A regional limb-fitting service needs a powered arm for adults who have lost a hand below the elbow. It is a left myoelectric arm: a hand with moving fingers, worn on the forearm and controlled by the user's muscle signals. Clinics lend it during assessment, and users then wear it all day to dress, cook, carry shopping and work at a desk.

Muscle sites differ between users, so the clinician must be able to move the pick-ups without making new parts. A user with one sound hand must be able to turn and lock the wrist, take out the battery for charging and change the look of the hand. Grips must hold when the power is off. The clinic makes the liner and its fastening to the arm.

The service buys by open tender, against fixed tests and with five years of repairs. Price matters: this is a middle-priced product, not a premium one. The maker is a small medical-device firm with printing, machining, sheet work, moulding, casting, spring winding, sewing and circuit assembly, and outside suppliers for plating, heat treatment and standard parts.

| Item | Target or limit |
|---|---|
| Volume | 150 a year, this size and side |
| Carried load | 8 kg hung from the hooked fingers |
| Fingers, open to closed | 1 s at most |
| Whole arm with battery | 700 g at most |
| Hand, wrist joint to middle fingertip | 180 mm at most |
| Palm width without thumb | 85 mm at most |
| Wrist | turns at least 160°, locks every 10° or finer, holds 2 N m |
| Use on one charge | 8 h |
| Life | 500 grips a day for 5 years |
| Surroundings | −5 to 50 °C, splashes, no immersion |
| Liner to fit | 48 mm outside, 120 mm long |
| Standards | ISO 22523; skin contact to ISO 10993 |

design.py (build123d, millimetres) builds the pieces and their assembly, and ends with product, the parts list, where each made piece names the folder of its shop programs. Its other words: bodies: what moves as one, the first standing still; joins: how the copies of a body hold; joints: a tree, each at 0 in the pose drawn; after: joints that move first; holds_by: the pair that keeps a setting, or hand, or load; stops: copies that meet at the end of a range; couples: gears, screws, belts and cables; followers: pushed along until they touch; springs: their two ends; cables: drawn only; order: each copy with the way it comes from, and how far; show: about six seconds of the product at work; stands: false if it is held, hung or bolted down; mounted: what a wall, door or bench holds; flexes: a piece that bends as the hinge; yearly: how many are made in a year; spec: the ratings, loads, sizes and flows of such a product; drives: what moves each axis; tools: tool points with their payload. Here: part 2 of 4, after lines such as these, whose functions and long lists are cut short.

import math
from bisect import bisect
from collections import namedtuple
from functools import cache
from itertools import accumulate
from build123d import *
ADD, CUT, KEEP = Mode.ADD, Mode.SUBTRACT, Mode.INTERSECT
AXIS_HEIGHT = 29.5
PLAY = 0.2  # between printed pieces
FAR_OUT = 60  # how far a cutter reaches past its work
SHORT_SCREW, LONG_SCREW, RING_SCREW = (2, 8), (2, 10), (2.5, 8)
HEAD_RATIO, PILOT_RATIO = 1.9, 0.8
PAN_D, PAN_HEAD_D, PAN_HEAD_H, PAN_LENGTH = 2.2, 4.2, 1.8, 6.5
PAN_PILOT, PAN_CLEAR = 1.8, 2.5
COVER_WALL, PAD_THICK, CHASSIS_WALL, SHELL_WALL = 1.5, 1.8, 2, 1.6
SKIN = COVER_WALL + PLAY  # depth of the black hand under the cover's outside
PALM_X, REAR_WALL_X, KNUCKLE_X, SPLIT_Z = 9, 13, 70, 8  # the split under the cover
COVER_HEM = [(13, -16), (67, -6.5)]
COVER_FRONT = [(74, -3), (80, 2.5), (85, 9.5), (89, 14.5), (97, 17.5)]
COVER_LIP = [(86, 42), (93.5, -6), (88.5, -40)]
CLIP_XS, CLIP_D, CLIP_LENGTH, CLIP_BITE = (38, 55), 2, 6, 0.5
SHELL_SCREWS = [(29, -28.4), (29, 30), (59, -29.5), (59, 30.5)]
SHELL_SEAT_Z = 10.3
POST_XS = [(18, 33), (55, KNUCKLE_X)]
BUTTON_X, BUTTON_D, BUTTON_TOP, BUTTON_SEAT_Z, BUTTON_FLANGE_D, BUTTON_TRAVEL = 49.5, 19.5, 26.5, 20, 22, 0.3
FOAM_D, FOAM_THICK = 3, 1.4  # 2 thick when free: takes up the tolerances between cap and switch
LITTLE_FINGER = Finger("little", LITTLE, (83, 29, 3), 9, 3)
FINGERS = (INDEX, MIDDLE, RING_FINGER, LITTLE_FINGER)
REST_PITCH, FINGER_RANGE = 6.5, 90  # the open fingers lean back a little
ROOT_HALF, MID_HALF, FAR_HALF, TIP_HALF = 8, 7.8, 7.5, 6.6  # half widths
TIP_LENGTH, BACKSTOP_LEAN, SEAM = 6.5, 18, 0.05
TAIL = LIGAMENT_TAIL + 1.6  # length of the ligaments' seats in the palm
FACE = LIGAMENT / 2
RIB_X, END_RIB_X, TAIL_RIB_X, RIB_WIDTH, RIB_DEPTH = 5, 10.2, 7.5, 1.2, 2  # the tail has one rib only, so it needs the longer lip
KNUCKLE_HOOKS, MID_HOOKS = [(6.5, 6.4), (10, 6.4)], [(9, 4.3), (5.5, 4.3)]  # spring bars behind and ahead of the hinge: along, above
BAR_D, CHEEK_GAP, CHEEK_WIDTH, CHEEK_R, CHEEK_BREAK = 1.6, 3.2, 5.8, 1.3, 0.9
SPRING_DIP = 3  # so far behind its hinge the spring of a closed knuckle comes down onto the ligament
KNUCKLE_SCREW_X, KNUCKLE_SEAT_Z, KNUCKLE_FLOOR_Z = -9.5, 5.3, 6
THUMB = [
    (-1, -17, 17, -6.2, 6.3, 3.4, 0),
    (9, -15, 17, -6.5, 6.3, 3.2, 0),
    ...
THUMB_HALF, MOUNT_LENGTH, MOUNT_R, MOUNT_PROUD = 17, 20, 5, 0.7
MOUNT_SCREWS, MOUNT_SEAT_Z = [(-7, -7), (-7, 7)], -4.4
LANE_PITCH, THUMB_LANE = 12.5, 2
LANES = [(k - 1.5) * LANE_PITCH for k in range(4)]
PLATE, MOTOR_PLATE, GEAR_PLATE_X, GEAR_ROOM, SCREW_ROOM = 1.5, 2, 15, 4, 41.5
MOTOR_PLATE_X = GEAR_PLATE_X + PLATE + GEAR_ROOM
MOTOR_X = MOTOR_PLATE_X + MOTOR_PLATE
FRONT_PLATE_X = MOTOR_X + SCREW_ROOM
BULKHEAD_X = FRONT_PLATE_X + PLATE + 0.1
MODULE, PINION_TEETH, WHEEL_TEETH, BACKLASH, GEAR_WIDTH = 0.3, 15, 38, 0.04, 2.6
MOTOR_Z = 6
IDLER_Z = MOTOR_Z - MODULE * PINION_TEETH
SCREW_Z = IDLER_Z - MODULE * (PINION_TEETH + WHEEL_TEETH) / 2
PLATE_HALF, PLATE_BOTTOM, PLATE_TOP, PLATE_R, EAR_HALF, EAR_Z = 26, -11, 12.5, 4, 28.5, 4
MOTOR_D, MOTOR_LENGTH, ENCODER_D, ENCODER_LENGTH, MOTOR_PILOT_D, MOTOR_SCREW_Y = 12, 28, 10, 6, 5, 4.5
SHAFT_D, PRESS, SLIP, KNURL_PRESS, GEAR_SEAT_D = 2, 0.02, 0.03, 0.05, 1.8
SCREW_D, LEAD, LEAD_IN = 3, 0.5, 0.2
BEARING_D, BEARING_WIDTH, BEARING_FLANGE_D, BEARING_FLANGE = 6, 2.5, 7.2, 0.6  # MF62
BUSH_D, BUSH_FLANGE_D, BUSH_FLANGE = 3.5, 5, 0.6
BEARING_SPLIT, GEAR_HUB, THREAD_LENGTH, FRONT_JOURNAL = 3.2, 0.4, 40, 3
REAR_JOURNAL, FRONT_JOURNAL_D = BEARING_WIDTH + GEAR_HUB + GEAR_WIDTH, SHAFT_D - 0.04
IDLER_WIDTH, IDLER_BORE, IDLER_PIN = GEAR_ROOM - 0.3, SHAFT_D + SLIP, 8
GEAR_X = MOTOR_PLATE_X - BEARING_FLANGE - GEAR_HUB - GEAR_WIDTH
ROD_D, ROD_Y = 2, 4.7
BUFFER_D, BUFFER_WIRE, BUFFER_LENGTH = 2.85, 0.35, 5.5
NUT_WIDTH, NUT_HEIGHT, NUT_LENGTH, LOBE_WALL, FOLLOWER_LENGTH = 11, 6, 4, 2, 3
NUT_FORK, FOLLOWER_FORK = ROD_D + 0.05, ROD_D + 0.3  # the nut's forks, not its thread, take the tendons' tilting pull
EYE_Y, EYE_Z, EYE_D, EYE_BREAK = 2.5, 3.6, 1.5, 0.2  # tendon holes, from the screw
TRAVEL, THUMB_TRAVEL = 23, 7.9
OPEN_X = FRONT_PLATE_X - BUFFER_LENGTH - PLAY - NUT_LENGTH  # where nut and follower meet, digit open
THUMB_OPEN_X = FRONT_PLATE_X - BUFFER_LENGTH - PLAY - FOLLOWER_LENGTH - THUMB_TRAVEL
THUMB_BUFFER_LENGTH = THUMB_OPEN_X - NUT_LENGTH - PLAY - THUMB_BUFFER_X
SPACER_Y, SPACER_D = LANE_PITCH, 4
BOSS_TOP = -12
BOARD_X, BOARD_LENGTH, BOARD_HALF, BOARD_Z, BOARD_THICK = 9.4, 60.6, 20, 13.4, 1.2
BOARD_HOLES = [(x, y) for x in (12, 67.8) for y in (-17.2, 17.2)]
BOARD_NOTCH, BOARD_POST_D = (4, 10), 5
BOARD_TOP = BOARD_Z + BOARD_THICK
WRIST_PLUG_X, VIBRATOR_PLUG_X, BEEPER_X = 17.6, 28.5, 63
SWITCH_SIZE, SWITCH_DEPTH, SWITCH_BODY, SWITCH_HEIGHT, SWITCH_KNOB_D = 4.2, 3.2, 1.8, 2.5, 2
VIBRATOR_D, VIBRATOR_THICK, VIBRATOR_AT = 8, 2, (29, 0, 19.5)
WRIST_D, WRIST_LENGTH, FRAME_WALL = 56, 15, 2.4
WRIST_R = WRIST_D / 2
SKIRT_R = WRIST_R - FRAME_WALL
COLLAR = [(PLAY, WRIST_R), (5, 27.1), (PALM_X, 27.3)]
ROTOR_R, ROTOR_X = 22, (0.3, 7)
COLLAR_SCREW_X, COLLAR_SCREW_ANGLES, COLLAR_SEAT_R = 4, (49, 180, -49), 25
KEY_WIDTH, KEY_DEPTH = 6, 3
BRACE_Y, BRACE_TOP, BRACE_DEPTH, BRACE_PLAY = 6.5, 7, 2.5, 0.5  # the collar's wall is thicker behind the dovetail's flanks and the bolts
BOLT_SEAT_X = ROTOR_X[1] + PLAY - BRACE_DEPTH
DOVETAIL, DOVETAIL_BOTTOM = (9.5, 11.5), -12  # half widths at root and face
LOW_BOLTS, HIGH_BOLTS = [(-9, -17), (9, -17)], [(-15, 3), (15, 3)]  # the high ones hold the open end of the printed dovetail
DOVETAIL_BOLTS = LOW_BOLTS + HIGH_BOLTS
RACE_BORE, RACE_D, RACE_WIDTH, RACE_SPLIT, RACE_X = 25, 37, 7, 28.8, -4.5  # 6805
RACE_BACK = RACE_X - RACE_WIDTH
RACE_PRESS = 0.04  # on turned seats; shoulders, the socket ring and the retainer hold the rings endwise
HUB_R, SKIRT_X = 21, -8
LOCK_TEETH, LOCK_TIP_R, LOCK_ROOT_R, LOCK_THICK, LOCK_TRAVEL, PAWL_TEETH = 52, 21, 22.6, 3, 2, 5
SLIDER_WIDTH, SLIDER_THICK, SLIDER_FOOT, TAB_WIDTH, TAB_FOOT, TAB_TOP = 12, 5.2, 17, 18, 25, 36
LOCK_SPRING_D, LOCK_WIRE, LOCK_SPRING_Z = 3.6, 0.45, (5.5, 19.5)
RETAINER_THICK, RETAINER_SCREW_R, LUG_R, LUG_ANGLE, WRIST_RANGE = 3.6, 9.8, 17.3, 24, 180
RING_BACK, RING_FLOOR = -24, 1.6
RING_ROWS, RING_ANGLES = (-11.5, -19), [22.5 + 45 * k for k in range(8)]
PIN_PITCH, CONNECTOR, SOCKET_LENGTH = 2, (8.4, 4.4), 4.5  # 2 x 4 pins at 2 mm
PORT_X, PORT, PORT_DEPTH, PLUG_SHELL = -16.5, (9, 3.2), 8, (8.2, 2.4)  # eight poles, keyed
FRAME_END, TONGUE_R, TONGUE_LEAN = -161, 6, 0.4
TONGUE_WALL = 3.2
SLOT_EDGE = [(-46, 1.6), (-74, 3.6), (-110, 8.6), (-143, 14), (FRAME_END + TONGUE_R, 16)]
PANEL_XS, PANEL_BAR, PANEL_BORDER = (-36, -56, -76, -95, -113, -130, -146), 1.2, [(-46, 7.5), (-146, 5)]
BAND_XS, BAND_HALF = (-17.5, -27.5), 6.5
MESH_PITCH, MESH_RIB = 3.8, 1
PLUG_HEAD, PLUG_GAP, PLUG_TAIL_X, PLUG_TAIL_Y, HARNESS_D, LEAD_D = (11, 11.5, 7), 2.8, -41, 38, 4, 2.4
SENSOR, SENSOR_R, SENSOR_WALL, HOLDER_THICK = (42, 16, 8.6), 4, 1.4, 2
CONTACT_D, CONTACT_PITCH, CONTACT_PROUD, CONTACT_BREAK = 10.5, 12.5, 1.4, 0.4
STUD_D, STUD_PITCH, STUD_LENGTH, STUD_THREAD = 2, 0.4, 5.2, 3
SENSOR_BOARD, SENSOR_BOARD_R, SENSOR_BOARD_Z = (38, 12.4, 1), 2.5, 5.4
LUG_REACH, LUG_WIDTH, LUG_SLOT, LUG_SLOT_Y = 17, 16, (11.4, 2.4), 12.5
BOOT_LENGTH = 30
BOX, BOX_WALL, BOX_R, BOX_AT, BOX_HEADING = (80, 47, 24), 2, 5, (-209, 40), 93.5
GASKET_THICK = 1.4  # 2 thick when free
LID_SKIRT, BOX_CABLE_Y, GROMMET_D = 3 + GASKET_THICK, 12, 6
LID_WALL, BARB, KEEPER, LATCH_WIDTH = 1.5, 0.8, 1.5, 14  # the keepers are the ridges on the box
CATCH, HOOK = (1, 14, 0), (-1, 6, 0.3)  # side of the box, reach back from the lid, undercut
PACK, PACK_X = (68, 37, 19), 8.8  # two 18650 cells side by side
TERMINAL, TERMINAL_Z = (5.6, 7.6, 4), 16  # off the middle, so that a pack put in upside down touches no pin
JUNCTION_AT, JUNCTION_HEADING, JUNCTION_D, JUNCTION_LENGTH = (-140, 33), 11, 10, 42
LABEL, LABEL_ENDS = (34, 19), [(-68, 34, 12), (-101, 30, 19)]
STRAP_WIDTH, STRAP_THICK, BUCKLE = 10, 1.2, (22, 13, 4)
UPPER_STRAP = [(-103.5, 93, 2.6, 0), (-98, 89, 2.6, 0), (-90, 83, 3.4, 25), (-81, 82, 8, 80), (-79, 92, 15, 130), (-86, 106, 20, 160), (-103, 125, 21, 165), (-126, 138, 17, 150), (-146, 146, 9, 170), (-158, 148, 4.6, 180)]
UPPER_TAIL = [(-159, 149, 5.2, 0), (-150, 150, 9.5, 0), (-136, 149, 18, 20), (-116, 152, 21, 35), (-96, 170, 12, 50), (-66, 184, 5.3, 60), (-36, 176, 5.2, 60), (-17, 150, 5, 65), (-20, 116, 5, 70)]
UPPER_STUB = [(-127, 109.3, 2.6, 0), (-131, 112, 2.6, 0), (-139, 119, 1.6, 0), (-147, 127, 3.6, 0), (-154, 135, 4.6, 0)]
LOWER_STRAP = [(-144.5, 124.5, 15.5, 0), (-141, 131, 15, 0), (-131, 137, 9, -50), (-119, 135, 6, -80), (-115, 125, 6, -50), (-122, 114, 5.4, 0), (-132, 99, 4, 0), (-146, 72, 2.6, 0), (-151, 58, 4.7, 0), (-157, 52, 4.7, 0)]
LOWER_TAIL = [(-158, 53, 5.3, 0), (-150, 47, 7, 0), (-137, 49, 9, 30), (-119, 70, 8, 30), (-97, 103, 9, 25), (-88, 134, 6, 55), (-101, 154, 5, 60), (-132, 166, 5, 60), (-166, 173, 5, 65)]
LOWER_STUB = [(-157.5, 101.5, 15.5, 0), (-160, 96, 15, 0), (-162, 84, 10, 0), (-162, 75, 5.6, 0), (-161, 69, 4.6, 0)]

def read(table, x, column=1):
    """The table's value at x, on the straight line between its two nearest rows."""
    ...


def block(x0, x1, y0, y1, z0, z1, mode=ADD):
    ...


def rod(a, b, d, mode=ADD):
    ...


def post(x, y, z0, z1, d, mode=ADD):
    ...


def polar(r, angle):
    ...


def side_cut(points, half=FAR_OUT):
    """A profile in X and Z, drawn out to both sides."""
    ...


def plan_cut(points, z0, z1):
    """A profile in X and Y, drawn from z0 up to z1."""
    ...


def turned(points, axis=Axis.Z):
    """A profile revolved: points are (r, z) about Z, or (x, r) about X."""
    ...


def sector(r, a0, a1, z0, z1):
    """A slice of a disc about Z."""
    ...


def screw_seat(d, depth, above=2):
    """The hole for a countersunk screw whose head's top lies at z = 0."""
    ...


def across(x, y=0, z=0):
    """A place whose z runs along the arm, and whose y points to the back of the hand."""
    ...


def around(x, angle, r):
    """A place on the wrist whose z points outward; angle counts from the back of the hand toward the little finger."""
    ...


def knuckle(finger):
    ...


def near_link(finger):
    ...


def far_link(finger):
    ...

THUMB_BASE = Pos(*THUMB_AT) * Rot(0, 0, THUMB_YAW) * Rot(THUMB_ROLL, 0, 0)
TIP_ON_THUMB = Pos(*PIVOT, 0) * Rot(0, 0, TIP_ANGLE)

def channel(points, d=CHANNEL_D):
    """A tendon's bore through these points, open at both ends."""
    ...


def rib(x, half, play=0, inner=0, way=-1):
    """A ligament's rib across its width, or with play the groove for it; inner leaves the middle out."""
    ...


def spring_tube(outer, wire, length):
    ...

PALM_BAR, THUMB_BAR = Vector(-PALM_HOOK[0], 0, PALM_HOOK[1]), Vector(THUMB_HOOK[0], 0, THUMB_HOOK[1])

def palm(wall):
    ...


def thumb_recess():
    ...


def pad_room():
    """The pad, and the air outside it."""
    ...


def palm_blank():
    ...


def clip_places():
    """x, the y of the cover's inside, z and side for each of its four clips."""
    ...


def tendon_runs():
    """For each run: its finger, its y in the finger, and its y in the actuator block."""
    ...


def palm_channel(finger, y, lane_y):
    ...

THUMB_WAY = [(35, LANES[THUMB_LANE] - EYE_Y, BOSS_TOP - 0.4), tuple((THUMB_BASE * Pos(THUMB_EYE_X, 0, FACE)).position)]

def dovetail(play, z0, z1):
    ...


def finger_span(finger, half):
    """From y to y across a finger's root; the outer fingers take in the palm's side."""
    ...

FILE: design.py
def make_palm_chassis():
    wall, post_x = PLATE_HALF + PLAY, MOTOR_X - IDLER_PIN - 0.3
    with BuildPart() as inside:  # what stays standing in the hollow
        for side in (-1, 1):  # outside the high bolts the rear wall is as thick as the board's posts
            block(0, post_x, side * (BOARD_HOLES[1][1] - BOARD_POST_D / 2), side * FAR_OUT, -40, 20)
        for x0, x1 in POST_XS:
            for side in (-1, 1):
                block(x0, x1, side * wall, side * FAR_OUT, -40, 20)
        block(0, REAR_WALL_X + 2, -15, 15, -40, DOVETAIL_BOTTOM - 2)
        block(THUMB_WAY[0][0] - 7, THUMB_WAY[0][0], -7, 7, -40, BOSS_TOP + 1.6)
        block(0, THUMB_WAY[0][0], -1, 1, -40, BOSS_TOP - 1)
        with Locations(THUMB_BASE):
            block(-MOUNT_LENGTH - 2, 0, -THUMB_HALF - 2, THUMB_HALF + 2, -20, 3)
            block(-10, 30, -THUMB_HALF - 2, THUMB_HALF + 2, -20, THUMB[0][4] + 1.7)
    with BuildPart() as hollow:
        add(palm(SKIN + PAD_THICK + CHASSIS_WALL))
        block(REAR_WALL_X, BULKHEAD_X, -FAR_OUT, FAR_OUT, -40, 20, KEEP)
        add(inside.part, mode=CUT)
    with BuildPart() as shelves:  # the four ligaments lie on these
        for finger in FINGERS:
            with Locations(knuckle(finger)):
                block(-TAIL - PLAY, 20, *finger_span(finger, ROOT_HALF + 1.3), -FACE, 20)
        block(KNUCKLE_X, 120, -FAR_OUT, FAR_OUT, KNUCKLE_FLOOR_Z, 40)
        block(KNUCKLE_X, 120, -FAR_OUT, FAR_OUT, -20, 40, KEEP)
    with BuildPart() as holes:
        add(dovetail(0.1, DOVETAIL_BOTTOM, 20))
        for y, z in DOVETAIL_BOLTS:
            rod((PALM_X - 1, y, z), (PALM_X + 5.4, y, z), 3)
        for x, thick in ((MOTOR_PLATE_X, MOTOR_PLATE), (FRONT_PLATE_X, PLATE)):
            block(x - 0.1, x + thick + 0.1, -EAR_HALF - PLAY, EAR_HALF + PLAY, EAR_Z, SPLIT_Z + 1)
        block(post_x, MOTOR_X + 0.5, -wall, wall, PLATE_BOTTOM - 0.5, SPLIT_Z + 1)
        block(FRONT_PLATE_X - 0.5, BULKHEAD_X, -wall, wall, PLATE_BOTTOM - 0.3, SPLIT_Z + 1)
        block(BULKHEAD_X - 1, BULKHEAD_X + 0.8, LANES[THUMB_LANE] - SCREW_D / 2, LANES[THUMB_LANE] + SCREW_D / 2, SCREW_Z - SCREW_D / 2, SPLIT_Z + 1)
        for x, y in SHELL_SCREWS:
            post(x, y, SHELL_SEAT_Z - LONG_SCREW[1] - 1, SPLIT_Z + 1, PILOT_RATIO * LONG_SCREW[0])
        for x, y in BOARD_HOLES:
            post(x, y, BOARD_TOP - PAN_LENGTH - 1, BOARD_Z + 1, PAN_PILOT)
        for x, y, z, side in clip_places():
            block(x - CLIP_LENGTH / 2 - 0.3, x + CLIP_LENGTH / 2 + 0.3, y - side * 1.2, y + side * 2, z - CLIP_D / 2, z + CLIP_D / 2)
        for finger in FINGERS:
            with Locations(knuckle(finger)):
                add(rib(-TAIL_RIB_X, FAR_HALF, 0.1, CHEEK_WIDTH / 2 + 0.1))
                post(KNUCKLE_SCREW_X, 0, KNUCKLE_SEAT_Z - LONG_SCREW[1] - 0.5, 0, PILOT_RATIO * LONG_SCREW[0])
        add([channel(palm_channel(*run)) for run in tendon_runs()])
        add(channel(THUMB_WAY, 2))
        with Locations(THUMB_BASE):
            block(PALM_BAR.X - 2, 0, -CHEEK_GAP / 2, CHEEK_GAP / 2, 0, PALM_BAR.Z + 1.6)
            for x, y in MOUNT_SCREWS:
                post(x, y, 0, MOUNT_SEAT_Z + LONG_SCREW[1] + 1, PILOT_RATIO * LONG_SCREW[0])
    with BuildPart() as chassis:
        add(palm_blank())
        block(PALM_X, 120, -FAR_OUT, FAR_OUT, -40, SPLIT_Z, KEEP)
        add(pad_room(), mode=CUT)
        add(hollow.part, mode=CUT)
        add(shelves.part, mode=CUT)
        add(thumb_recess(), mode=CUT)
        for x, y in BOARD_HOLES:
            x0, x1 = (PALM_X + 0.4, post_x) if x < GEAR_PLATE_X else (BULKHEAD_X, KNUCKLE_X)
            block(x0, x1, y - BOARD_POST_D / 2, y + BOARD_POST_D / 2, 2, BOARD_Z)
        add(holes.part, mode=CUT)
        with Locations(THUMB_BASE):
            rod(PALM_BAR - (0, 2, 0), PALM_BAR + (0, 2, 0), BAR_D)
    return chassis.part


def make_knuckle_piece():
    lean, (bar_x, bar_z) = math.tan(math.radians(BACKSTOP_LEAN)), KNUCKLE_HOOKS[0]
    with BuildPart() as piece:
        block(KNUCKLE_X, 100, -FAR_OUT, FAR_OUT, KNUCKLE_FLOOR_Z + PLAY, 40)
        for finger in FINGERS:
            with Locations(knuckle(finger)):
                block(-TAIL, 2, *finger_span(finger, FAR_HALF), FACE, 6)
        for finger in FINGERS:  # the open fingers' covers stop on these faces
            y0, y1 = finger_span(finger, ROOT_HALF + 2.2)
            with Locations(knuckle(finger) * Pos(0, (y0 + y1) / 2, 0)):
                add(side_cut([(-SEAM, -5), (-SEAM, FACE), (30 * lean - SEAM, FACE + 30), (40, FACE + 30), (40, -5)], (y1 - y0) / 2), mode=CUT)
        block(KNUCKLE_X + PLAY, 100, -FAR_OUT, FAR_OUT, -5, 40, KEEP)
        add(palm(SKIN), mode=KEEP)
        for finger in FINGERS:
            with Locations(knuckle(finger)):
                for x, z in ((-SPRING_DIP, 0), (-bar_x - 0.4, 2), (-bar_x - 1.2, bar_z - BAR_D), (KNUCKLE_SCREW_X, KNUCKLE_SEAT_Z)):  # room for the spring, its hook and the driver
                    block(x, 10, -CHEEK_GAP / 2, CHEEK_GAP / 2, z, 25, CUT)
                rod((-bar_x, -2, bar_z), (-bar_x, 2, bar_z), BAR_D)
                with Locations((KNUCKLE_SCREW_X, 0, KNUCKLE_SEAT_Z)):
                    add(screw_seat(LONG_SCREW[0], 7, 20), mode=CUT)
                    if finger is LITTLE_FINGER:  # open to the rear, where only a skin would be left
                        block(-5, 0, -CHEEK_GAP / 2, CHEEK_GAP / 2, 0, 20, CUT)
    return piece.part


def make_back_shell():
    (x, y, z), bore, flange = VIBRATOR_AT, BUTTON_D / 2 + PLAY, BUTTON_FLANGE_D / 2
    with BuildPart() as bosses:
        for x0, x1 in POST_XS:  # these close the notches of the actuator block's ears
            for side in (-1, 1):
                block(x0, x1, side * (PLATE_HALF + PLAY), side * FAR_OUT, 0, 30)
        post(BUTTON_X, 0, BUTTON_SEAT_Z, 30, BUTTON_FLANGE_D + 2)
        post(x, y, z, 30, VIBRATOR_D + 1)
    with BuildPart() as room:
        add(palm(SKIN + SHELL_WALL))
        add(bosses.part, mode=CUT)
    with BuildPart() as shell:
        add(palm(SKIN))
        block(PALM_X + 0.1, KNUCKLE_X, -FAR_OUT, FAR_OUT, SPLIT_Z, 40, KEEP)
        add(room.part, mode=CUT)
        with Locations((BUTTON_X, 0, BUTTON_SEAT_Z)):
            add(turned([(0, -5), (flange, -5), (flange, 0), (bore, flange - bore), (bore, 20), (0, 20)]), mode=CUT)
        with Locations(*((sx, sy, SHELL_SEAT_Z) for sx, sy in SHELL_SCREWS)):
            add(screw_seat(LONG_SCREW[0], 6, 12), mode=CUT)
        post(BEEPER_X + 2, 0, 10, 40, 3, CUT)  # lets the beeps out under the cover
        for sx, sy in SHELL_SCREWS:
            block(sx - 2.2, sx + 2.2, sy, math.copysign(FAR_OUT, sy), SHELL_SEAT_Z + 1, 30, CUT)
    return shell.part


def make_hand_cover():
    rear, (x0, z0), r = PALM_X + PLAY, COVER_HEM[0], BUTTON_D / 2 + 0.5
    with BuildPart() as outline:
        with BuildSketch(Plane.XZ):
            with BuildLine():
                Polyline(COVER_FRONT[-1], (COVER_FRONT[-1][0], 40), (rear, 40), (rear, z0 + 4))
                TangentArc((rear, z0 + 4), (x0, z0), tangent=(0, -1))
                hem = Line(*COVER_HEM)
                Spline(COVER_HEM[1], *COVER_FRONT, tangents=(hem % 1, (1, 0.25)))
            make_face()
        extrude(amount=FAR_OUT, both=True)
        with BuildSketch():
            with BuildLine():
                ThreePointArc(*COVER_LIP)
                Polyline(COVER_LIP[-1], (0, COVER_LIP[-1][1]), (0, COVER_LIP[0][1]), COVER_LIP[0])
            make_face()
        extrude(amount=FAR_OUT, both=True, mode=KEEP)
    with BuildPart() as cover:
        add(palm(0))
        add(outline.part, mode=KEEP)
        add(palm(COVER_WALL), mode=CUT)
        with Locations((BUTTON_X, 0, 0)):
            add(turned([(0, 15), (r, 15), (r, 23.2), (r + 3, 26.2), (0, 26.2)]), mode=CUT)
        for x, y, z, side in clip_places():
            middle = y + side * (CLIP_D / 2 - PLAY - CLIP_BITE)
            rod((x - CLIP_LENGTH / 2, middle, z), (x + CLIP_LENGTH / 2, middle, z), CLIP_D)
    return cover.part


def make_button_cap():
    r, flange, top, foot = BUTTON_D / 2, BUTTON_FLANGE_D / 2, BUTTON_TOP - BUTTON_SEAT_Z, BOARD_TOP + SWITCH_HEIGHT + FOAM_THICK - BUTTON_SEAT_Z
    with BuildPart() as cap:
        add(turned([(0, top), (r - 0.9, top), (r, top - 0.9), (r, flange - r), (flange, 0), (flange, -1), (r - 1.3, -1), (r - 1.3, top - 1.6), (2.2, top - 1.6), (FOAM_D / 2, foot), (0, foot)]))
        block(-0.5, 0.5, 1 - r, r - 1, -1, top - 1)
    return cap.part


def make_button_foam():
    with BuildPart() as dot:
        post(0, 0, 0, FOAM_THICK, FOAM_D)
    return dot.part


def make_hand_collar():
    bore, wall_x, (wide, high) = ROTOR_R + 0.15, ROTOR_X[1] + PLAY, CONNECTOR
    with BuildPart() as rail:
        add(dovetail(0, DOVETAIL_BOTTOM, SPLIT_Z))
        block(PALM_X - 1, REAR_WALL_X, 0.4 - DOVETAIL[1], DOVETAIL[1] - 0.4, -20, 20, KEEP)  # blunts its edges
    with BuildPart() as braces:
        rod((BOLT_SEAT_X, 0, 0), (wall_x + 0.5, 0, 0), 2 * (bore + 1))
        block(0, PALM_X, -BRACE_Y, BRACE_Y, -FAR_OUT, FAR_OUT, CUT)
        block(0, PALM_X, -FAR_OUT, FAR_OUT, BRACE_TOP, FAR_OUT, CUT)
    with BuildPart() as collar:
        add(turned([*COLLAR, (PALM_X, 0), (wall_x, 0), (wall_x, bore), (PLAY + 0.5, bore), (PLAY, bore + 0.5)], Axis.X))
        add([rail.part, *braces.part.solids()])
        for side in (-1, 1):
            block(1, wall_x + 0.5, side * (ROTOR_R - KEY_DEPTH), side * (bore + 1), -KEY_WIDTH / 2, KEY_WIDTH / 2)
        block(0, ROTOR_X[0] + SLIDER_THICK + 0.4, -TAB_WIDTH / 2 - 0.3, TAB_WIDTH / 2 + 0.3, 15, 40, CUT)
        block(wall_x - 1, 20, -wide / 2 - 0.1, wide / 2 + 0.1, -high / 2 - 0.1, high / 2 + 0.1, CUT)
        block(PALM_X + 0.6, 20, -wide / 2 - 0.4, wide / 2 + 0.4, -high / 2 - 0.4, 20, CUT)  # the lead's way to the board
        for y, z in DOVETAIL_BOLTS:
            rod((BOLT_SEAT_X, y, z), (PALM_X + 1, y, z), 2.4, CUT)
        with Locations(*(around(COLLAR_SCREW_X, a, COLLAR_SEAT_R) for a in COLLAR_SCREW_ANGLES)):
            post(0, 0, -5, 0, 2.9, CUT)
            post(0, 0, 0, 5, 5, CUT)
    return collar.part


# ---------------------------------------------------------------- Actuator block
def plate_holes(name):
    """Each hole of a plate as y, z and diameter, by kind."""
    rods = [(y + side * ROD_Y, SCREW_Z, ROD_D + SLIP) for y in LANES for side in (-1, 1)]
    pins = [(y, IDLER_Z, SHAFT_D + SLIP) for y in LANES]
    return {
        "gear": {"reamed": pins, "drilled": [(side * SPACER_Y, IDLER_Z, 2.2) for side in (-1, 1)], "tapped": []},
        "motor": {
            "reamed": rods + pins + [(y, SCREW_Z, BEARING_D + SLIP) for y in LANES] + [(y, MOTOR_Z, MOTOR_PILOT_D + SLIP) for y in LANES],
            "drilled": [(y + side * MOTOR_SCREW_Y, MOTOR_Z, 1.8) for y in LANES for side in (-1, 1)],
            "tapped": [(side * SPACER_Y, IDLER_Z, 2) for side in (-1, 1)],
        },
        "front": {"reamed": rods + [(y, SCREW_Z, BUSH_D + SLIP) for y in LANES], "drilled": [(y + side * EYE_Y, SCREW_Z + EYE_Z, EYE_D) for y in LANES for side in (-1, 1)], "tapped": []},
    }[name]


def plate_outline(name):
    with BuildSketch() as outline:
        with Locations((0, (PLATE_TOP + PLATE_BOTTOM) / 2)):
            RectangleRounded(2 * PLATE_HALF, PLATE_TOP - PLATE_BOTTOM, PLATE_R)
        if name != "gear":
            with Locations((0, (EAR_Z + SPLIT_Z) / 2)):
                Rectangle(2 * EAR_HALF, SPLIT_Z - EAR_Z)
    return outline.sketch


def block_plate(name, thick=PLATE):
    with BuildPart() as plate:
        extrude(plate_outline(name), amount=thick)
        with BuildSketch():
            for y, z, d in sum(plate_holes(name).values(), []):
                with Locations((y, z)):
                    Circle(d / 2)
        extrude(amount=thick, mode=CUT)
    return plate.part


def make_gear_plate():
    return block_plate("gear")


def make_motor_plate():
    return block_plate("motor", MOTOR_PLATE)


def make_front_plate():
    return block_plate("front")


def spur(teeth):
    """An involute wheel of 20 degrees, a tooth on +x."""
    pitch = MODULE * teeth / 2
    base, tip, root = pitch * math.cos(math.radians(20)), pitch + MODULE, pitch - 1.25 * MODULE
    involute = lambda r: math.tan(a := math.acos(min(base / r, 1))) - a
    half = lambda r: math.degrees((math.pi * MODULE - 2 * BACKLASH) / (4 * pitch) + involute(pitch) - involute(r))
    foot, step = max(base, root + 0.05), 360 / teeth
    with BuildSketch() as wheel:
        with BuildLine():
            for middle in (k * step for k in range(teeth)):
                for side in (-1, 1):
                    flank = [polar(r, middle + side * half(r)) for r in (foot, (foot + tip) / 2, tip)]
                    Line(polar(root, middle + side * half(foot)), flank[0])
                    ThreePointArc(*flank)
                Line(polar(tip, middle - half(tip)), polar(tip, middle + half(tip)))
                Line(polar(root, middle + half(foot)), polar(root, middle + step - half(foot)))
        make_face()
    return wheel.sketch


def make_motor_pinion():
    with BuildPart() as pinion:
        extrude(spur(PINION_TEETH), amount=GEAR_WIDTH)
        Hole((SHAFT_D - KNURL_PRESS) / 2, 2 * GEAR_WIDTH)
    return pinion.part


def make_idler_gear():
    with BuildPart() as idler:
        extrude(spur(PINION_TEETH), amount=IDLER_WIDTH)
        Hole(IDLER_BORE / 2, 2 * GEAR_ROOM)
    return idler.part


def make_screw_gear():
    with BuildPart() as wheel:
        extrude(spur(WHEEL_TEETH), amount=GEAR_WIDTH)
        post(0, 0, 0, GEAR_WIDTH + GEAR_HUB, BEARING_SPLIT)
        Hole((GEAR_SEAT_D - KNURL_PRESS) / 2, 2 * GEAR_ROOM)
    return wheel.part


def make_lead_screw():
    """M3 between two journals, with a knurled seat for its gear; z = 0 is the shoulder at the bearing."""
    r, front, tail = SHAFT_D / 2, FRONT_JOURNAL_D / 2, -REAR_JOURNAL
    seat, end = GEAR_SEAT_D / 2, THREAD_LENGTH + FRONT_JOURNAL
    with BuildPart() as screw:
        add(turned([(0, tail), (seat - LEAD_IN, tail), (seat, tail + LEAD_IN), (seat, -BEARING_WIDTH), (r, r - seat - BEARING_WIDTH), (r, 0), (SCREW_D / 2, 0), (SCREW_D / 2, THREAD_LENGTH), (front, THREAD_LENGTH), (front, end - LEAD_IN), (front - LEAD_IN, end), (0, end)]))
    return screw.part


def make_screw_bush():
    with BuildPart() as bush:
        add(turned([(SHAFT_D / 2, -BUSH_FLANGE), (BUSH_FLANGE_D / 2, -BUSH_FLANGE), (BUSH_FLANGE_D / 2, 0), (BUSH_D / 2, 0), (BUSH_D / 2, PLATE - LEAD_IN), (BUSH_D / 2 - LEAD_IN, PLATE), (SHAFT_D / 2, PLATE)]))
    return bush.part


def carrier_outline(fork=0):
    """Of nut and follower: two forks ride on the guide rods, and the tendons pass through the lobe."""
    with BuildSketch() as outline:
        with BuildLine():
            Polyline(*((side * x, y) for side in (1, -1) for x, y in [(NUT_WIDTH / 2, -NUT_HEIGHT / 2), (NUT_WIDTH / 2, NUT_HEIGHT / 2), (EYE_Y + 1.6, EYE_Z + LOBE_WALL)][::side]), close=True)
        make_face()
        if fork:
            with Locations((-NUT_WIDTH / 2, 0), (NUT_WIDTH / 2, 0)):
                SlotCenterToCenter(NUT_WIDTH - 2 * ROD_Y + 0.3, fork, mode=CUT)
    return outline.sketch


def carrier(length, bore, fork):
    with BuildPart() as piece:
        extrude(carrier_outline(fork), amount=length)
        Hole(bore / 2, 2 * length)
        with Locations((-EYE_Y, EYE_Z), (EYE_Y, EYE_Z)):
            Hole(EYE_D / 2, 2 * length)
        chamfer(piece.edges().filter_by(GeomType.CIRCLE).filter_by(lambda e: abs(e.radius - EYE_D / 2) < 0.01), EYE_BREAK)
    return piece.part


def make_drive_nut():
    return carrier(NUT_LENGTH, SCREW_D, NUT_FORK)


def make_tendon_follower():
    return carrier(FOLLOWER_LENGTH, SCREW_D + 2 * PLAY, FOLLOWER_FORK)


def make_buffer_spring():
    return spring_tube(BUFFER_D, BUFFER_WIRE, BUFFER_LENGTH)


def make_thumb_buffer_spring():
    return spring_tube(BUFFER_D, BUFFER_WIRE, THUMB_BUFFER_LENGTH)


def make_motor_case():
    with BuildPart() as case:
        add(turned([(0, -1), (MOTOR_PILOT_D / 2, -1), (MOTOR_PILOT_D / 2, 0), (MOTOR_D / 2, 0), (MOTOR_D / 2, MOTOR_LENGTH), (ENCODER_D / 2, MOTOR_LENGTH), (ENCODER_D / 2, MOTOR_LENGTH + ENCODER_LENGTH), (0, MOTOR_LENGTH + ENCODER_LENGTH)]))
        post(0, 0, -1, MOTOR_LENGTH - 2, SHAFT_D + 0.04, CUT)
        for side in (-1, 1):
            post(side * MOTOR_SCREW_Y, 0, 0, 2.4, 1.6, CUT)
    return case.part


def make_motor_rotor():
    with BuildPart() as rotor:
        post(0, 0, GEAR_X - MOTOR_X, MOTOR_LENGTH - 2.1, SHAFT_D)
    return rotor.part


def ring(bore, outside, width):
    return turned([(bore / 2, 0), (outside / 2, 0), (outside / 2, width), (bore / 2, width)])


def make_screw_bearing_inner():
    return ring(SHAFT_D, BEARING_SPLIT, BEARING_WIDTH)


def make_screw_bearing_outer():
    with BuildPart() as outer:
        add([ring(BEARING_SPLIT + 0.1, BEARING_D, BEARING_WIDTH), ring(BEARING_SPLIT + 0.1, BEARING_FLANGE_D, BEARING_FLANGE)])
    return outer.part


def make_plate_spacer():
    return ring(2.2, SPACER_D, GEAR_ROOM)

def make_main_board():
    with BuildPart() as board:
        with BuildSketch():
            with Locations((BOARD_X + BOARD_LENGTH / 2, 0)):
                RectangleRounded(BOARD_LENGTH, 2 * BOARD_HALF, 1)
            with Locations((BOARD_X, 0)):
                RectangleRounded(2 * BOARD_NOTCH[0], BOARD_NOTCH[1], 1, mode=CUT)
            with Locations(*BOARD_HOLES):
                Circle(PAN_CLEAR / 2, mode=CUT)
        extrude(amount=BOARD_THICK)
    return board.part


def make_switch_body():
    with BuildPart() as switch:
        block(-SWITCH_SIZE / 2, SWITCH_SIZE / 2, -SWITCH_DEPTH / 2, SWITCH_DEPTH / 2, 0, SWITCH_BODY)
        post(0, 0, 0.7, SWITCH_BODY, SWITCH_KNOB_D + 0.1, CUT)
    return switch.part


def make_switch_plunger():
    with BuildPart() as plunger:
        post(0, 0, 0.7 + BUTTON_TRAVEL, SWITCH_HEIGHT, SWITCH_KNOB_D)
    return plunger.part


def make_vibrator():
    with BuildPart() as coin:
        post(0, 0, -VIBRATOR_THICK, 0, VIBRATOR_D)
    return coin.part


# ---------------------------------------------------------------- Wrist
def lock_points(tip, root, thin, teeth):
    """Corners of the lock's tooth spaces, or of the pawl's teeth, which are thinner; one of them points to +y."""
    step = 360 / LOCK_TEETH
    return [polar(r, 90 + (k + f) * step) for k in teeth for r, f in ((tip, thin - 0.34), (root, thin - 0.16), (root, 0.16 - thin), (tip, 0.34 - thin))]


def port_pocket(play=0):
    block(PORT_X - PORT[0] / 2 - play, PORT_X + PORT[0] / 2 + play, WRIST_R - PORT_DEPTH, FAR_OUT, -PORT[1] / 2 - play, PORT[1] / 2 + play, CUT)


def ring_screws(x):
    return [around(x, a, WRIST_R - 0.1) for a in RING_ANGLES]


def make_wrist_body():
    back, seat, ledge = RACE_BACK + PLAY, (RACE_D - RACE_PRESS) / 2, RACE_D / 2 - 2
    with BuildPart() as wrist:
        add(turned([(0, WRIST_R - 0.3), (-0.3, WRIST_R), (-WRIST_LENGTH, WRIST_R), (-WRIST_LENGTH, SKIRT_R), (SKIRT_X, SKIRT_R), (SKIRT_X, HUB_R), (back, HUB_R), (back, seat + 0.4), (back + 0.4, seat), (RACE_X, seat), (RACE_X, ledge), (0, ledge)], Axis.X))
        with Locations(across(0)):
            add(plan_cut(lock_points(LOCK_TIP_R, LOCK_ROOT_R, 0, range(LOCK_TEETH)), -LOCK_THICK, 1), mode=CUT)
        with Locations(*ring_screws(RING_ROWS[0])):
            add(screw_seat(RING_SCREW[0], RING_SCREW[1] + 0.5), mode=CUT)
        port_pocket(PLAY)
    return wrist.part


RETAINER_SCREWS = [polar(RETAINER_SCREW_R, a) for a in (30, 150, 270)]


def make_wrist_rotor():
    (x0, x1), hub, bore, end, (wide, high) = ROTOR_X, RACE_SPLIT / 2 - 0.1, (RACE_BORE + RACE_PRESS) / 2, RACE_BACK + 0.1, CONNECTOR
    with BuildPart() as rotor:
        add(turned([(x1, 0), (x1, ROTOR_R - 0.5), (x1 - 0.5, ROTOR_R), (x0, ROTOR_R), (x0, hub), (RACE_X, hub), (RACE_X, bore), (end + 0.4, bore), (end, bore - 0.4), (end, 0)], Axis.X))
        block(x0, x0 + SLIDER_THICK + PLAY, -SLIDER_WIDTH / 2 - PLAY, SLIDER_WIDTH / 2 + PLAY, SLIDER_FOOT - LOCK_TRAVEL, 30, CUT)
        post(x0 + SLIDER_THICK / 2, 0, LOCK_SPRING_Z[0], 20, LOCK_SPRING_D + 0.6, CUT)
        for side in (-1, 1):
            block(0, x1, side * (ROTOR_R - KEY_DEPTH - PLAY), side * 30, -KEY_WIDTH / 2 - 0.1, KEY_WIDTH / 2 + 0.1, CUT)
            block(BOLT_SEAT_X - BRACE_PLAY, x1, side * (BRACE_Y - BRACE_PLAY), side * 30, -30, BRACE_TOP + BRACE_PLAY, CUT)  # room for the collar's braces
        for bolts, outward, d in ((LOW_BOLTS, 1.04, 6), (HIGH_BOLTS, 1, 4.6)):  # room for the bolts' heads; the low pockets open to the rim
            for y, z in bolts:
                rod((BOLT_SEAT_X - 2.6, y * outward, z * outward), (x1, y * outward, z * outward), d, CUT)
        block(x1 - SOCKET_LENGTH, x1, -wide / 2 - 0.1, wide / 2 + 0.1, -high / 2 - 0.1, high / 2 + 0.1, CUT)
        block(end, x1, -wide / 2 + 0.6, wide / 2 - 0.6, -high / 2 - 0.1, high / 2 + 0.1, CUT)
        with Locations(*(around(COLLAR_SCREW_X, a, ROTOR_R) for a in COLLAR_SCREW_ANGLES)):
            post(0, 0, -6, 1, 3.5, CUT)
        for y, z in RETAINER_SCREWS:
            rod((end, y, z), (end + LONG_SCREW[1] - 1.5, y, z), PILOT_RATIO * LONG_SCREW[0], CUT)
    return rotor.part


def make_wrist_retainer():
    with BuildPart() as retainer:
        post(0, 0, -RETAINER_THICK, 0, RACE_SPLIT - 0.2)
        add(sector(LUG_R, 270 - LUG_ANGLE / 2, 270 + LUG_ANGLE / 2, -RETAINER_THICK, -0.3))
        post(0, 0, -RETAINER_THICK, 0, CONNECTOR[0], CUT)
        with Locations(*(Pos(x, y, -RETAINER_THICK) * Rot(180, 0, 0) for x, y in RETAINER_SCREWS)):
            add(screw_seat(LONG_SCREW[0], RETAINER_THICK + 1), mode=CUT)
    return retainer.part


def make_release_slider():
    x0, x1, half = ROTOR_X[0], ROTOR_X[0] + SLIDER_THICK, PAWL_TEETH // 2
    teeth = lock_points(LOCK_TIP_R - 0.04, LOCK_ROOT_R - 0.15, 0.02, range(-half, half + 1))
    edge = SLIDER_WIDTH / 2
    with BuildPart() as slider:
        with BuildSketch(Plane.YZ.offset(x0)) as tab:
            with Locations((0, TAB_FOOT)):
                Rectangle(TAB_WIDTH, TAB_TOP - TAB_FOOT, align=(Align.CENTER, Align.MIN))
            fillet(tab.vertices().group_by(Axis.Y)[-1], 3)
        extrude(amount=SLIDER_THICK)
        fillet([e for e in slider.edges() if e.center().Z > TAB_TOP - 0.1 and abs(e.center().Y) < 1], 1.8)
        block(x0, x1, -SLIDER_WIDTH / 2, SLIDER_WIDTH / 2, SLIDER_FOOT, TAB_FOOT + 1)
        with Locations(across(0)):
            add(plan_cut([(edge, SLIDER_FOOT), (edge, teeth[0][1] - 0.1), *teeth, (-edge, teeth[0][1] - 0.1), (-edge, SLIDER_FOOT)], PLAY - LOCK_THICK, x0))
        post((x0 + x1) / 2, 0, SLIDER_FOOT, LOCK_SPRING_Z[1], LOCK_SPRING_D + 0.2, CUT)
    return slider.part


def make_lock_spring():
    return spring_tube(LOCK_SPRING_D, LOCK_WIRE, LOCK_SPRING_Z[1] - LOCK_SPRING_Z[0])


def make_wrist_bearing_inner():
    return ring(RACE_BORE, RACE_SPLIT, RACE_WIDTH)


def make_wrist_bearing_outer():
    return ring(RACE_SPLIT + 0.2, RACE_D, RACE_WIDTH)


def make_socket_ring():
    outer, inner, ledge, behind, floor = SKIRT_R - 0.15, HUB_R + PLAY, RACE_SPLIT / 2 + 0.5, RACE_BACK - RETAINER_THICK, RING_BACK + RING_FLOOR
    with BuildPart() as cup:
        add(turned([(SKIRT_X, inner), (SKIRT_X, outer - 0.5), (SKIRT_X - 0.5, outer), (RING_BACK + 0.5, outer), (RING_BACK, outer - 0.5), (RING_BACK, 0), (floor, 0), (floor, inner), (behind - inner + ledge, inner), (behind, ledge), (RACE_BACK, ledge), (RACE_BACK, inner)], Axis.X))
        with Locations(across(0)):  # the ends of this arc stop the retainer's lug
            add(sector(LUG_R + 0.3, 270 - LUG_ANGLE / 2 - WRIST_RANGE, 270 + LUG_ANGLE / 2, floor + 1, 0), mode=CUT)
        with Locations(*(place for x in RING_ROWS for place in ring_screws(x))):
            post(0, 0, -RING_SCREW[1] - 1, 0, PILOT_RATIO * RING_SCREW[0], CUT)
        port_pocket(0.1)
        block(PORT_X - 3.5, PORT_X + 1.5, ledge - 1, WRIST_R, -PORT[1] / 2, PORT[1] / 2, CUT)  # the cable's way to the receptacle
    return cup.part


PIN_PLACES = [((i - 1.5) * PIN_PITCH, (j - 0.5) * PIN_PITCH) for i in range(4) for j in range(2)]


def make_hand_plug():
    with BuildPart() as plug:
        block(-CONNECTOR[0] / 2, CONNECTOR[0] / 2, -CONNECTOR[1] / 2, CONNECTOR[1] / 2, 0, 2.4)
        with Locations(*PIN_PLACES):
            block(-0.25, 0.25, -0.25, 0.25, -3.6, 0)
    return plug.part


def make_wrist_socket():
    with BuildPart() as socket:
        block(-CONNECTOR[0] / 2, CONNECTOR[0] / 2, -CONNECTOR[1] / 2, CONNECTOR[1] / 2, -SOCKET_LENGTH, 0)
        with Locations(*PIN_PLACES):
            block(-0.25, 0.25, -0.25, 0.25, -3.8, 0, CUT)
    return socket.part


def tongue_half(x):
    return math.pi * WRIST_R / 4 - read(SLOT_EDGE, min(x, SLOT_EDGE[0][0]))


def mesh_cells(x0, x1, half):
    """Triangles from x0 back to x1 and within half(x) to each side, as x, arc and the way each points."""
    rows = round((x0 - x1) / (MESH_PITCH * math.sqrt(3) / 2))
    high = (x0 - x1) / rows
    for row in range(rows):
        for k in range(-12, 13):
            way, middle = (-1) ** (row + k), x0 - (row + 0.5) * high
            if abs(k) * MESH_PITCH / 2 + 1 <= half(middle):
                yield middle - way * high / 6, k * MESH_PITCH / 2, way


def make_forearm_frame():
    seen = [(x, WRIST_R * math.sin(arc / WRIST_R)) for x, arc in SLOT_EDGE]
    (root_x, root_half), (tip_x, tip_half), front = seen[0], seen[-1], -WRIST_LENGTH - 0.1
    reach = MESH_PITCH / math.sqrt(3) - MESH_RIB
    leans = [(front, 0), *((x, TONGUE_LEAN * (k / len(PANEL_XS)) ** 2) for k, x in enumerate((*PANEL_XS, FRAME_END)))]  # the tongues close on the arm
    with BuildPart() as cell:
        with BuildSketch(Plane.XY.offset(WRIST_R - TONGUE_WALL - 0.7)):
            RegularPolygon(reach, 3)
        extrude(amount=TONGUE_WALL + 1)
    panels = [c for x0, x1 in zip(PANEL_XS, PANEL_XS[1:]) for c in mesh_cells(x0 - PANEL_BAR, x1 + PANEL_BAR, lambda x: tongue_half(x) - read(PANEL_BORDER, x))]
    band = list(mesh_cells(*BAND_XS, lambda x: BAND_HALF))
    cells = [(x, angle, arc, way) for angle in range(45, 360, 90) for x, arc, way in panels] + [(x, angle, arc, way) for angle in range(0, 360, 45) if angle != 90 for x, arc, way in band]
    with BuildPart() as gaps:
        with BuildSketch():
            with BuildLine():
                for side in (-1, 1):
                    Spline(*((x, side * y) for x, y in seen))
                ThreePointArc((root_x, root_half), (root_x + root_half, 0), (root_x, -root_half))
                Polyline((tip_x, tip_half), (FRAME_END - 1, tip_half + 0.6), (FRAME_END - 1, -tip_half - 0.6), (tip_x, -tip_half))
            make_face()
        extrude(amount=WRIST_D, both=True)
    with BuildPart() as corner:
        block(FRAME_END - 1, tip_x - 1, -12, 12, 15, 40)
        post(tip_x - 0.5, 0, 0, 50, 2 * TONGUE_R - 0.3, CUT)
    with BuildPart() as frame:
        add(turned([*((x, WRIST_R - lean) for x, lean in leans), *((x, WRIST_R - TONGUE_WALL - lean) for x, lean in leans[:0:-1]), (BAND_XS[1] - 1, SKIRT_R), (front, SKIRT_R)], Axis.X))
        for angle in (0, 90):
            with Locations(Rot(angle, 0, 0)):
                add(gaps.part, mode=CUT)
        for angle in range(45, 360, 90):
            with Locations(Rot(angle, 0, 0)):
                add(corner.part, mode=CUT)
        with Locations(*ring_screws(RING_ROWS[1])):
            add(screw_seat(RING_SCREW[0], FRAME_WALL + 0.5), mode=CUT)
        port_pocket(PLAY)
        with Locations(*(around(x, angle + math.degrees(arc / WRIST_R), 0) * Rot(0, 0, 90 - 90 * way) for x, angle, arc, way in cells)):
            add(cell.part, mode=CUT, clean=False)
    return frame.part


# ---------------------------------------------------------------- Harness, sensors, battery
def plug_section(tight=0):
    """Two cut corners let the plug in one way only."""
    with BuildSketch() as shell:
        Rectangle(PLUG_SHELL[0] + tight, PLUG_SHELL[1] + tight)
        chamfer(shell.vertices().group_by(Axis.Y)[0], 0.8)
    return shell.sketch


def make_harness_socket():
    """Its mouth lies at z = 0."""
    with BuildPart() as socket:
        block(-PORT[0] / 2, PORT[0] / 2, -PORT[1] / 2, PORT[1] / 2, -PORT_DEPTH, 0)
        with BuildSketch():
            add(plug_section())
        extrude(amount=-6.2, mode=CUT)
    return socket.part


def make_harness_plug_shell():
    with BuildPart() as shell:
        with BuildSketch(Plane.XY.offset(-6)):
            add(plug_section(PRESS))
        extrude(amount=6 + PLUG_GAP)
    return shell.part


def make_harness_plug_grip():
    (long, high, thick), z = PLUG_HEAD, PLUG_TAIL_Y - WRIST_R
    with BuildPart() as grip:
        block(-long / 2, long / 2, -thick / 2, thick / 2, PLUG_GAP, PLUG_GAP + high)
        chamfer(grip.edges().filter_by(Axis.Y).group_by(Axis.Z)[-1].sort_by(Axis.X)[-1], 3.5)
        fillet([e for e in grip.edges() if abs(e.center().Y) > 1], 0.8)
        with BuildSketch(Plane.YZ.offset(-long / 2)):
            with Locations((0, z)):
                RectangleRounded(thick - 1, 7, 1.5)
        with BuildSketch(Plane.YZ.offset(PLUG_TAIL_X - PORT_X)):
            with Locations((0, z)):
                RectangleRounded(thick - 1.4, 6, 1.5)
        loft(ruled=True)
    return grip.part


def make_harness_junction():
    r, nose = JUNCTION_D / 2, JUNCTION_LENGTH * 0.45
    with BuildPart() as junction:
        add(turned([(0, 0), (0, r - 1), (1, r), (nose, r), (JUNCTION_LENGTH, r - 1.5), (JUNCTION_LENGTH, 0)], Axis.X))
        for k in range(1, 8):
            x, deep = nose + k * 2.6, r - 1.1 - k * 0.17
            add(turned([(x, deep), (x + 1, deep), (x + 1, r + 1), (x, r + 1)], Axis.X), mode=CUT)
    return junction.part


def make_cable_label():
    with BuildPart() as label:
        rod((0, 0, 0), (LABEL[0], 0, 0), HARNESS_D + 0.8)
        add(plan_cut([(0, 0), (LABEL[0], 0), (LABEL[0] - 3, LABEL[1]), (0, LABEL[1]), (-2, LABEL[1] / 2)], 1.6, 2))
        rod((-5, 0, 0), (LABEL[0] + 5, 0, 0), HARNESS_D, CUT)
    return label.part


def make_cable_tie():
    with BuildPart() as tie:
        add(ring(HARNESS_D, HARNESS_D + 2, 2.5))
        block(-2, 2, HARNESS_D / 2 + 0.4, HARNESS_D / 2 + 4, -0.8, 3.3)
        block(2, 10, HARNESS_D / 2 + 1.6, HARNESS_D / 2 + 2.6, 0, 2.5)
    return tie.part


CONTACT_XS = [k * CONTACT_PITCH for k in (-1, 0, 1)]
LEAD_Z = (HOLDER_THICK + SENSOR_BOARD_Z) / 2 + 0.8


def make_sensor_case():
    (long, wide, high), under = SENSOR, SENSOR_BOARD_Z + SENSOR_BOARD[2]
    with BuildPart() as case:
        with BuildSketch(Plane.XY.offset(HOLDER_THICK)):
            RectangleRounded(long, wide, SENSOR_R)
        extrude(amount=high - HOLDER_THICK)
        chamfer(case.edges().group_by(Axis.Z)[-1], 0.8)
        with BuildSketch(Plane.XY.offset(HOLDER_THICK)):
            RectangleRounded(long - 2 * SENSOR_WALL, wide - 2 * SENSOR_WALL, SENSOR_R - SENSOR_WALL)
        extrude(amount=under - HOLDER_THICK, mode=CUT)
        for x in CONTACT_XS:
            post(x, 0, 0, high, STUD_D + PLAY, CUT)
        block(long / 2 - 3, long, -LEAD_D / 2 - 0.1, LEAD_D / 2 + 0.1, 0, LEAD_Z + LEAD_D / 2 + 0.1, CUT)
    return case.part


def make_sensor_holder():
    (long, wide, _), inset = SENSOR, SENSOR_WALL + 0.1
    with BuildPart() as holder:
        with BuildSketch() as plan:
            RectangleRounded(long, wide, SENSOR_R)
            RectangleRounded(LUG_WIDTH, 2 * LUG_REACH, 4)
            fillet([v for v in plan.vertices() if abs(abs(v.X) - LUG_WIDTH / 2) < 0.1 and abs(abs(v.Y) - wide / 2) < 0.1], 3)
            with Locations((0, LUG_SLOT_Y), (0, -LUG_SLOT_Y)):
                SlotOverall(*LUG_SLOT, mode=CUT)
        extrude(amount=HOLDER_THICK)
        with BuildSketch(Plane.XY.offset(HOLDER_THICK)):
            RectangleRounded(long - 2 * inset, wide - 2 * inset, SENSOR_R - inset)
        extrude(amount=1)
        Hole(1.5, 10)
    return holder.part


def make_sensor_contact():
    r = CONTACT_D / 2
    with BuildPart() as contact:
        add(turned([(0, CONTACT_PROUD), (r - CONTACT_BREAK, CONTACT_PROUD), (r, CONTACT_PROUD - CONTACT_BREAK), (r, 0), (STUD_D / 2, 0), (STUD_D / 2, -STUD_LENGTH), (0, -STUD_LENGTH)]))
    return contact.part


def make_sensor_board():
    with BuildPart() as board:
        with BuildSketch():
            RectangleRounded(*SENSOR_BOARD[:2], SENSOR_BOARD_R)
            with Locations(*((x, 0) for x in CONTACT_XS)):
                Circle(STUD_D / 2 + 0.1, mode=CUT)
        extrude(amount=SENSOR_BOARD[2])
    return board.part


def make_sensor_boot():
    with BuildPart() as boot:
        for x, wide, high in ((0, 10, 6), (10, 8, 5.5), (16, 5.4, 5), (BOOT_LENGTH, 4.6, 4.4)):
            with BuildSketch(Plane.YZ.offset(x)):
                Ellipse(wide / 2, high / 2)
        loft(ruled=True)
        rod((0, 0, 0), (BOOT_LENGTH, 0, 0), LEAD_D, CUT)
    return boot.part


def ribbon(stations):
    """A strap through stations of x, y, z and its roll: 0 lies flat, 90 stands on edge."""
    sections = []
    for a, b, c, d in zip([stations[0], *stations], stations, stations[1:], [*stations[2:], stations[-1]]):
        for t in (0, 0.25, 0.5, 0.75) + (1,) * (c is stations[-1]):
            terms = [(q, (r - p) / 2, p - 2.5 * q + 2 * r - s / 2, (3 * (q - r) + s - p) / 2) for p, q, r, s in zip(a, b, c, d)]
            *at, roll = (k0 + t * (k1 + t * (k2 + t * k3)) for k0, k1, k2, k3 in terms)
            way = Vector(*(k1 + t * (2 * k2 + 3 * t * k3) for _, k1, k2, k3 in terms[:3]))
            sections.append(Plane(at, x_dir=Vector(0, 0, 1).cross(way), z_dir=way) * Rot(0, 0, roll) * Wire.make_rect(STRAP_WIDTH, STRAP_THICK))
    with BuildPart() as strap:
        add(Solid.make_loft(sections))
    return strap.part


def doubled(run, tail):
    """A strap that turns back on itself at its buckle."""
    with BuildPart() as strap:
        add([ribbon(run), ribbon(tail)])
    return strap.part


def make_upper_strap():
    return doubled(UPPER_STRAP, UPPER_TAIL)


def make_upper_strap_stub():
    return ribbon(UPPER_STUB)


def make_lower_strap():
    return doubled(LOWER_STRAP, LOWER_TAIL)


def make_lower_strap_stub():
    return ribbon(LOWER_STUB)


def make_strap_buckle():
    long, wide, high = BUCKLE
    with BuildPart() as buckle:
        with BuildSketch():
            RectangleRounded(long, wide, 2)
            with Locations((3 - long / 2, 0), (long / 2 - 3, 0), (long / 2 - 6.5, 0)):
                Rectangle(1.8, STRAP_WIDTH + 0.4, mode=CUT)
            with Locations((-1, wide / 2), (-1, -wide / 2)):
                Ellipse(3.5, 2, mode=CUT)
        extrude(amount=high)
    return buckle.part


TERMINAL_LEAD_X = BOX_WALL + TERMINAL[0] / 2


def box_section(x, inset):
    with BuildSketch(Plane.YZ.offset(x)) as outline:
        with Locations((0, BOX[2] / 2)):
            RectangleRounded(BOX[1] - 2 * inset, BOX[2] - 2 * inset, BOX_R - inset)
    return outline.sketch


def make_battery_box():
    (long, wide, high), half = BOX, PACK[1] / 2 + PLAY
    with BuildPart() as box:
        extrude(box_section(0, 0), amount=long)
        chamfer(box.edges().group_by(Axis.X)[0], 1)
        extrude(box_section(BOX_WALL, BOX_WALL), amount=long, mode=CUT)
        for side in (-1, 1):
            block(1, long - 5, side * half, side * (wide / 2 - 1), high / 2 - 1, high / 2 + 1)
            block(1, PACK_X, side * 4, side * 6, 1, high - 1)
        for side, reach, lean in (CATCH, HOOK):  # the lid holds on to these, outside the gasket
            back = long + GASKET_THICK - reach
            keeper = [(back + lean * (KEEPER + 1), -1), (back + 3, -1), (back + 3, 0), (back + 1.5, KEEPER), (back, KEEPER)]
            add(plan_cut([(x, side * (wide / 2 + out)) for x, out in keeper[::side]], (high - LATCH_WIDTH) / 2, (high + LATCH_WIDTH) / 2))
        rod((-1, BOX_CABLE_Y, high / 2), (BOX_WALL + 1, BOX_CABLE_Y, high / 2), GROMMET_D, CUT)
        rod((TERMINAL_LEAD_X, 0, TERMINAL_Z), (TERMINAL_LEAD_X, BOX_CABLE_Y, TERMINAL_Z), 3.5, CUT)
    return box.part


def make_battery_terminal():
    """Three spring pins at 2.5 mm, pushed in by the pack's pads."""
    long, wide, high = TERMINAL
    with BuildPart() as terminal:
        block(0, long, -wide / 2, wide / 2, -high / 2, high / 2)
        for y in (-2.5, 0, 2.5):
            rod((long, y, 0), (PACK_X - BOX_WALL, y, 0), 1.5)
    return terminal.part


def make_battery_gasket():
    with BuildPart() as gasket:
        extrude(box_section(0, 0), amount=GASKET_THICK)
        extrude(box_section(0, BOX_WALL), amount=GASKET_THICK, mode=CUT)
    return gasket.part


def make_battery_lid():
    (_, wide, high), inset, gap = BOX, BOX_WALL + 0.15, KEEPER + PLAY
    outside, tip = gap + LID_WALL, gap - BARB
    with BuildPart() as lid:
        extrude(box_section(0, 0), amount=BOX_WALL)
        chamfer(lid.edges().group_by(Axis.X)[-1], 1)
        extrude(box_section(-LID_SKIRT, inset), amount=LID_SKIRT)
        extrude(box_section(-LID_SKIRT, inset + LID_WALL), amount=LID_SKIRT, mode=CUT)
        block(-LID_SKIRT - 1, 0, -wide / 2, 6 - wide / 2, 0, high, CUT)  # lets the lid tilt out of its hook
        for (side, reach, lean), end in (
            (CATCH, [(-2, outside), (-5, outside + 3), (-6.5, gap + 3.5), (-3, gap)]),  # with a lip for the thumb
            (HOOK, [(-2.5, outside), (-2.5, tip)]),
        ):
            arm = [(0, -BOX_WALL), (BOX_WALL, -BOX_WALL), (BOX_WALL, outside), *((x - reach, out) for x, out in end), (lean * (BARB - PLAY) - reach, tip), (-lean * PLAY - reach, gap), (0, gap)]
            add(plan_cut([(x, side * (wide / 2 + out)) for x, out in arm[::side]], (high - LATCH_WIDTH) / 2, (high + LATCH_WIDTH) / 2))
    return lid.part


def make_battery_pack():
    with BuildPart() as pack:
        with BuildSketch(Plane.YZ):
            SlotOverall(*PACK[1:])
        extrude(amount=PACK[0])
    return pack.part


def make_battery_grommet():
    r, seat = HARNESS_D / 2, GROMMET_D / 2
    with BuildPart() as grommet:
        add(turned([(-9, r), (-9, r + 0.7), (0, seat + 1), (0, seat), (BOX_WALL, seat), (BOX_WALL, seat + 0.7), (BOX_WALL + 1.5, seat), (BOX_WALL + 1.5, r)], Axis.X))
    return grommet.part


# ---------------------------------------------------------------- Standard parts
def make_countersunk_screw(d, length):
    """Forms its own thread in plastic."""
    head = HEAD_RATIO * d / 2
    with BuildPart() as screw:
        add(turned([(0, 0), (head, 0), (head, -0.2), (d / 2, d / 2 - head - 0.2), (d / 2, 0.5 - length), (0.3 * d, -length), (0, -length)]))
        with BuildSketch():
            RegularPolygon(0.42 * d, 6)
        extrude(amount=-0.4 * d, mode=CUT)
    return screw.part


def make_tapping_screw(length):
    r = PAN_HEAD_D / 2
    with BuildPart() as screw:
        add(turned([(0, PAN_HEAD_H), (1.4, PAN_HEAD_H), (r, 1), (r, 0), (PAN_D / 2, 0), (PAN_D / 2, 1.76 - length), (0.2, -length), (0, -length)]))
        with BuildSketch(Plane.XY.offset(PAN_HEAD_H)):
            Rectangle(2, 0.5)
            Rectangle(0.5, 2)
        extrude(amount=-1, mode=CUT)
    return screw.part


def make_socket_screw(d, length, head_d, head_h, key, top_d=None):
    r, top = head_d / 2, (top_d or head_d - 0.2) / 2
    with BuildPart() as screw:
        add(turned([(0, head_h), (top, head_h), (r, 0.4 if top_d else head_h - 0.1), (r, 0), (d / 2, 0), (d / 2, 0.2 - length), (d / 2 - 0.2, -length), (0, -length)]))
        with BuildSketch(Plane.XY.offset(head_h)):
            RegularPolygon(key / 2, 6, major_radius=False)
        extrude(amount=-0.55 * head_h, mode=CUT)
    return screw.part


def make_insert(d, length):
    return turned([(d / 2, 0), (d / 2 + 0.5, 0), (d / 2 + 0.5, -length), (d / 2, -length)])


def make_nut(d, flats, high):
    with BuildPart() as nut:
        with BuildSketch():
            RegularPolygon(flats / 2, 6, major_radius=False)
            Circle(d / 2, mode=CUT)
        extrude(amount=high)
    return nut.part


def make_dowel(d, length):
    r, c = d / 2, d / 10
    return turned([(0, 0), (r - c, 0), (r, c), (r, length - c), (r - c, length), (0, length)])


# ---------------------------------------------------------------- Places
ARM = Pos(0, 0, AXIS_HEIGHT)
THUMB_PLACE = ARM * THUMB_BASE
TIP_PLACE = THUMB_PLACE * TIP_ON_THUMB
NEAR = {f: ARM * near_link(f) for f in FINGERS}
FAR = {f: ARM * far_link(f) for f in FINGERS}
ROOT = {f: ARM * knuckle(f) for f in FINGERS}
LONG_FINGERS, SHORT_FINGERS = FINGERS[:2], FINGERS[2:]
TAKE_UP = TRAVEL / FINGER_RANGE  # tendon for one degree at both joints
LANE_NAMES = ("index", "middle", "thumb", "ring")
LANE_FLEX = {f.lane: f.kind.flex for f in FINGERS}
NUT_FACES = [THUMB_OPEN_X if k == THUMB_LANE else OPEN_X - TAKE_UP * LANE_FLEX[k] for k in range(4)]
THRUST_SHIFT = [(MOTOR_PLATE + 2 * BEARING_FLANGE - BEARING_WIDTH) * (k == THUMB_LANE) for k in range(4)]  # the thumb's bearing is turned round for its reversed pull
BEARING_XS = [MOTOR_PLATE_X - BEARING_FLANGE + shift for shift in THRUST_SHIFT]
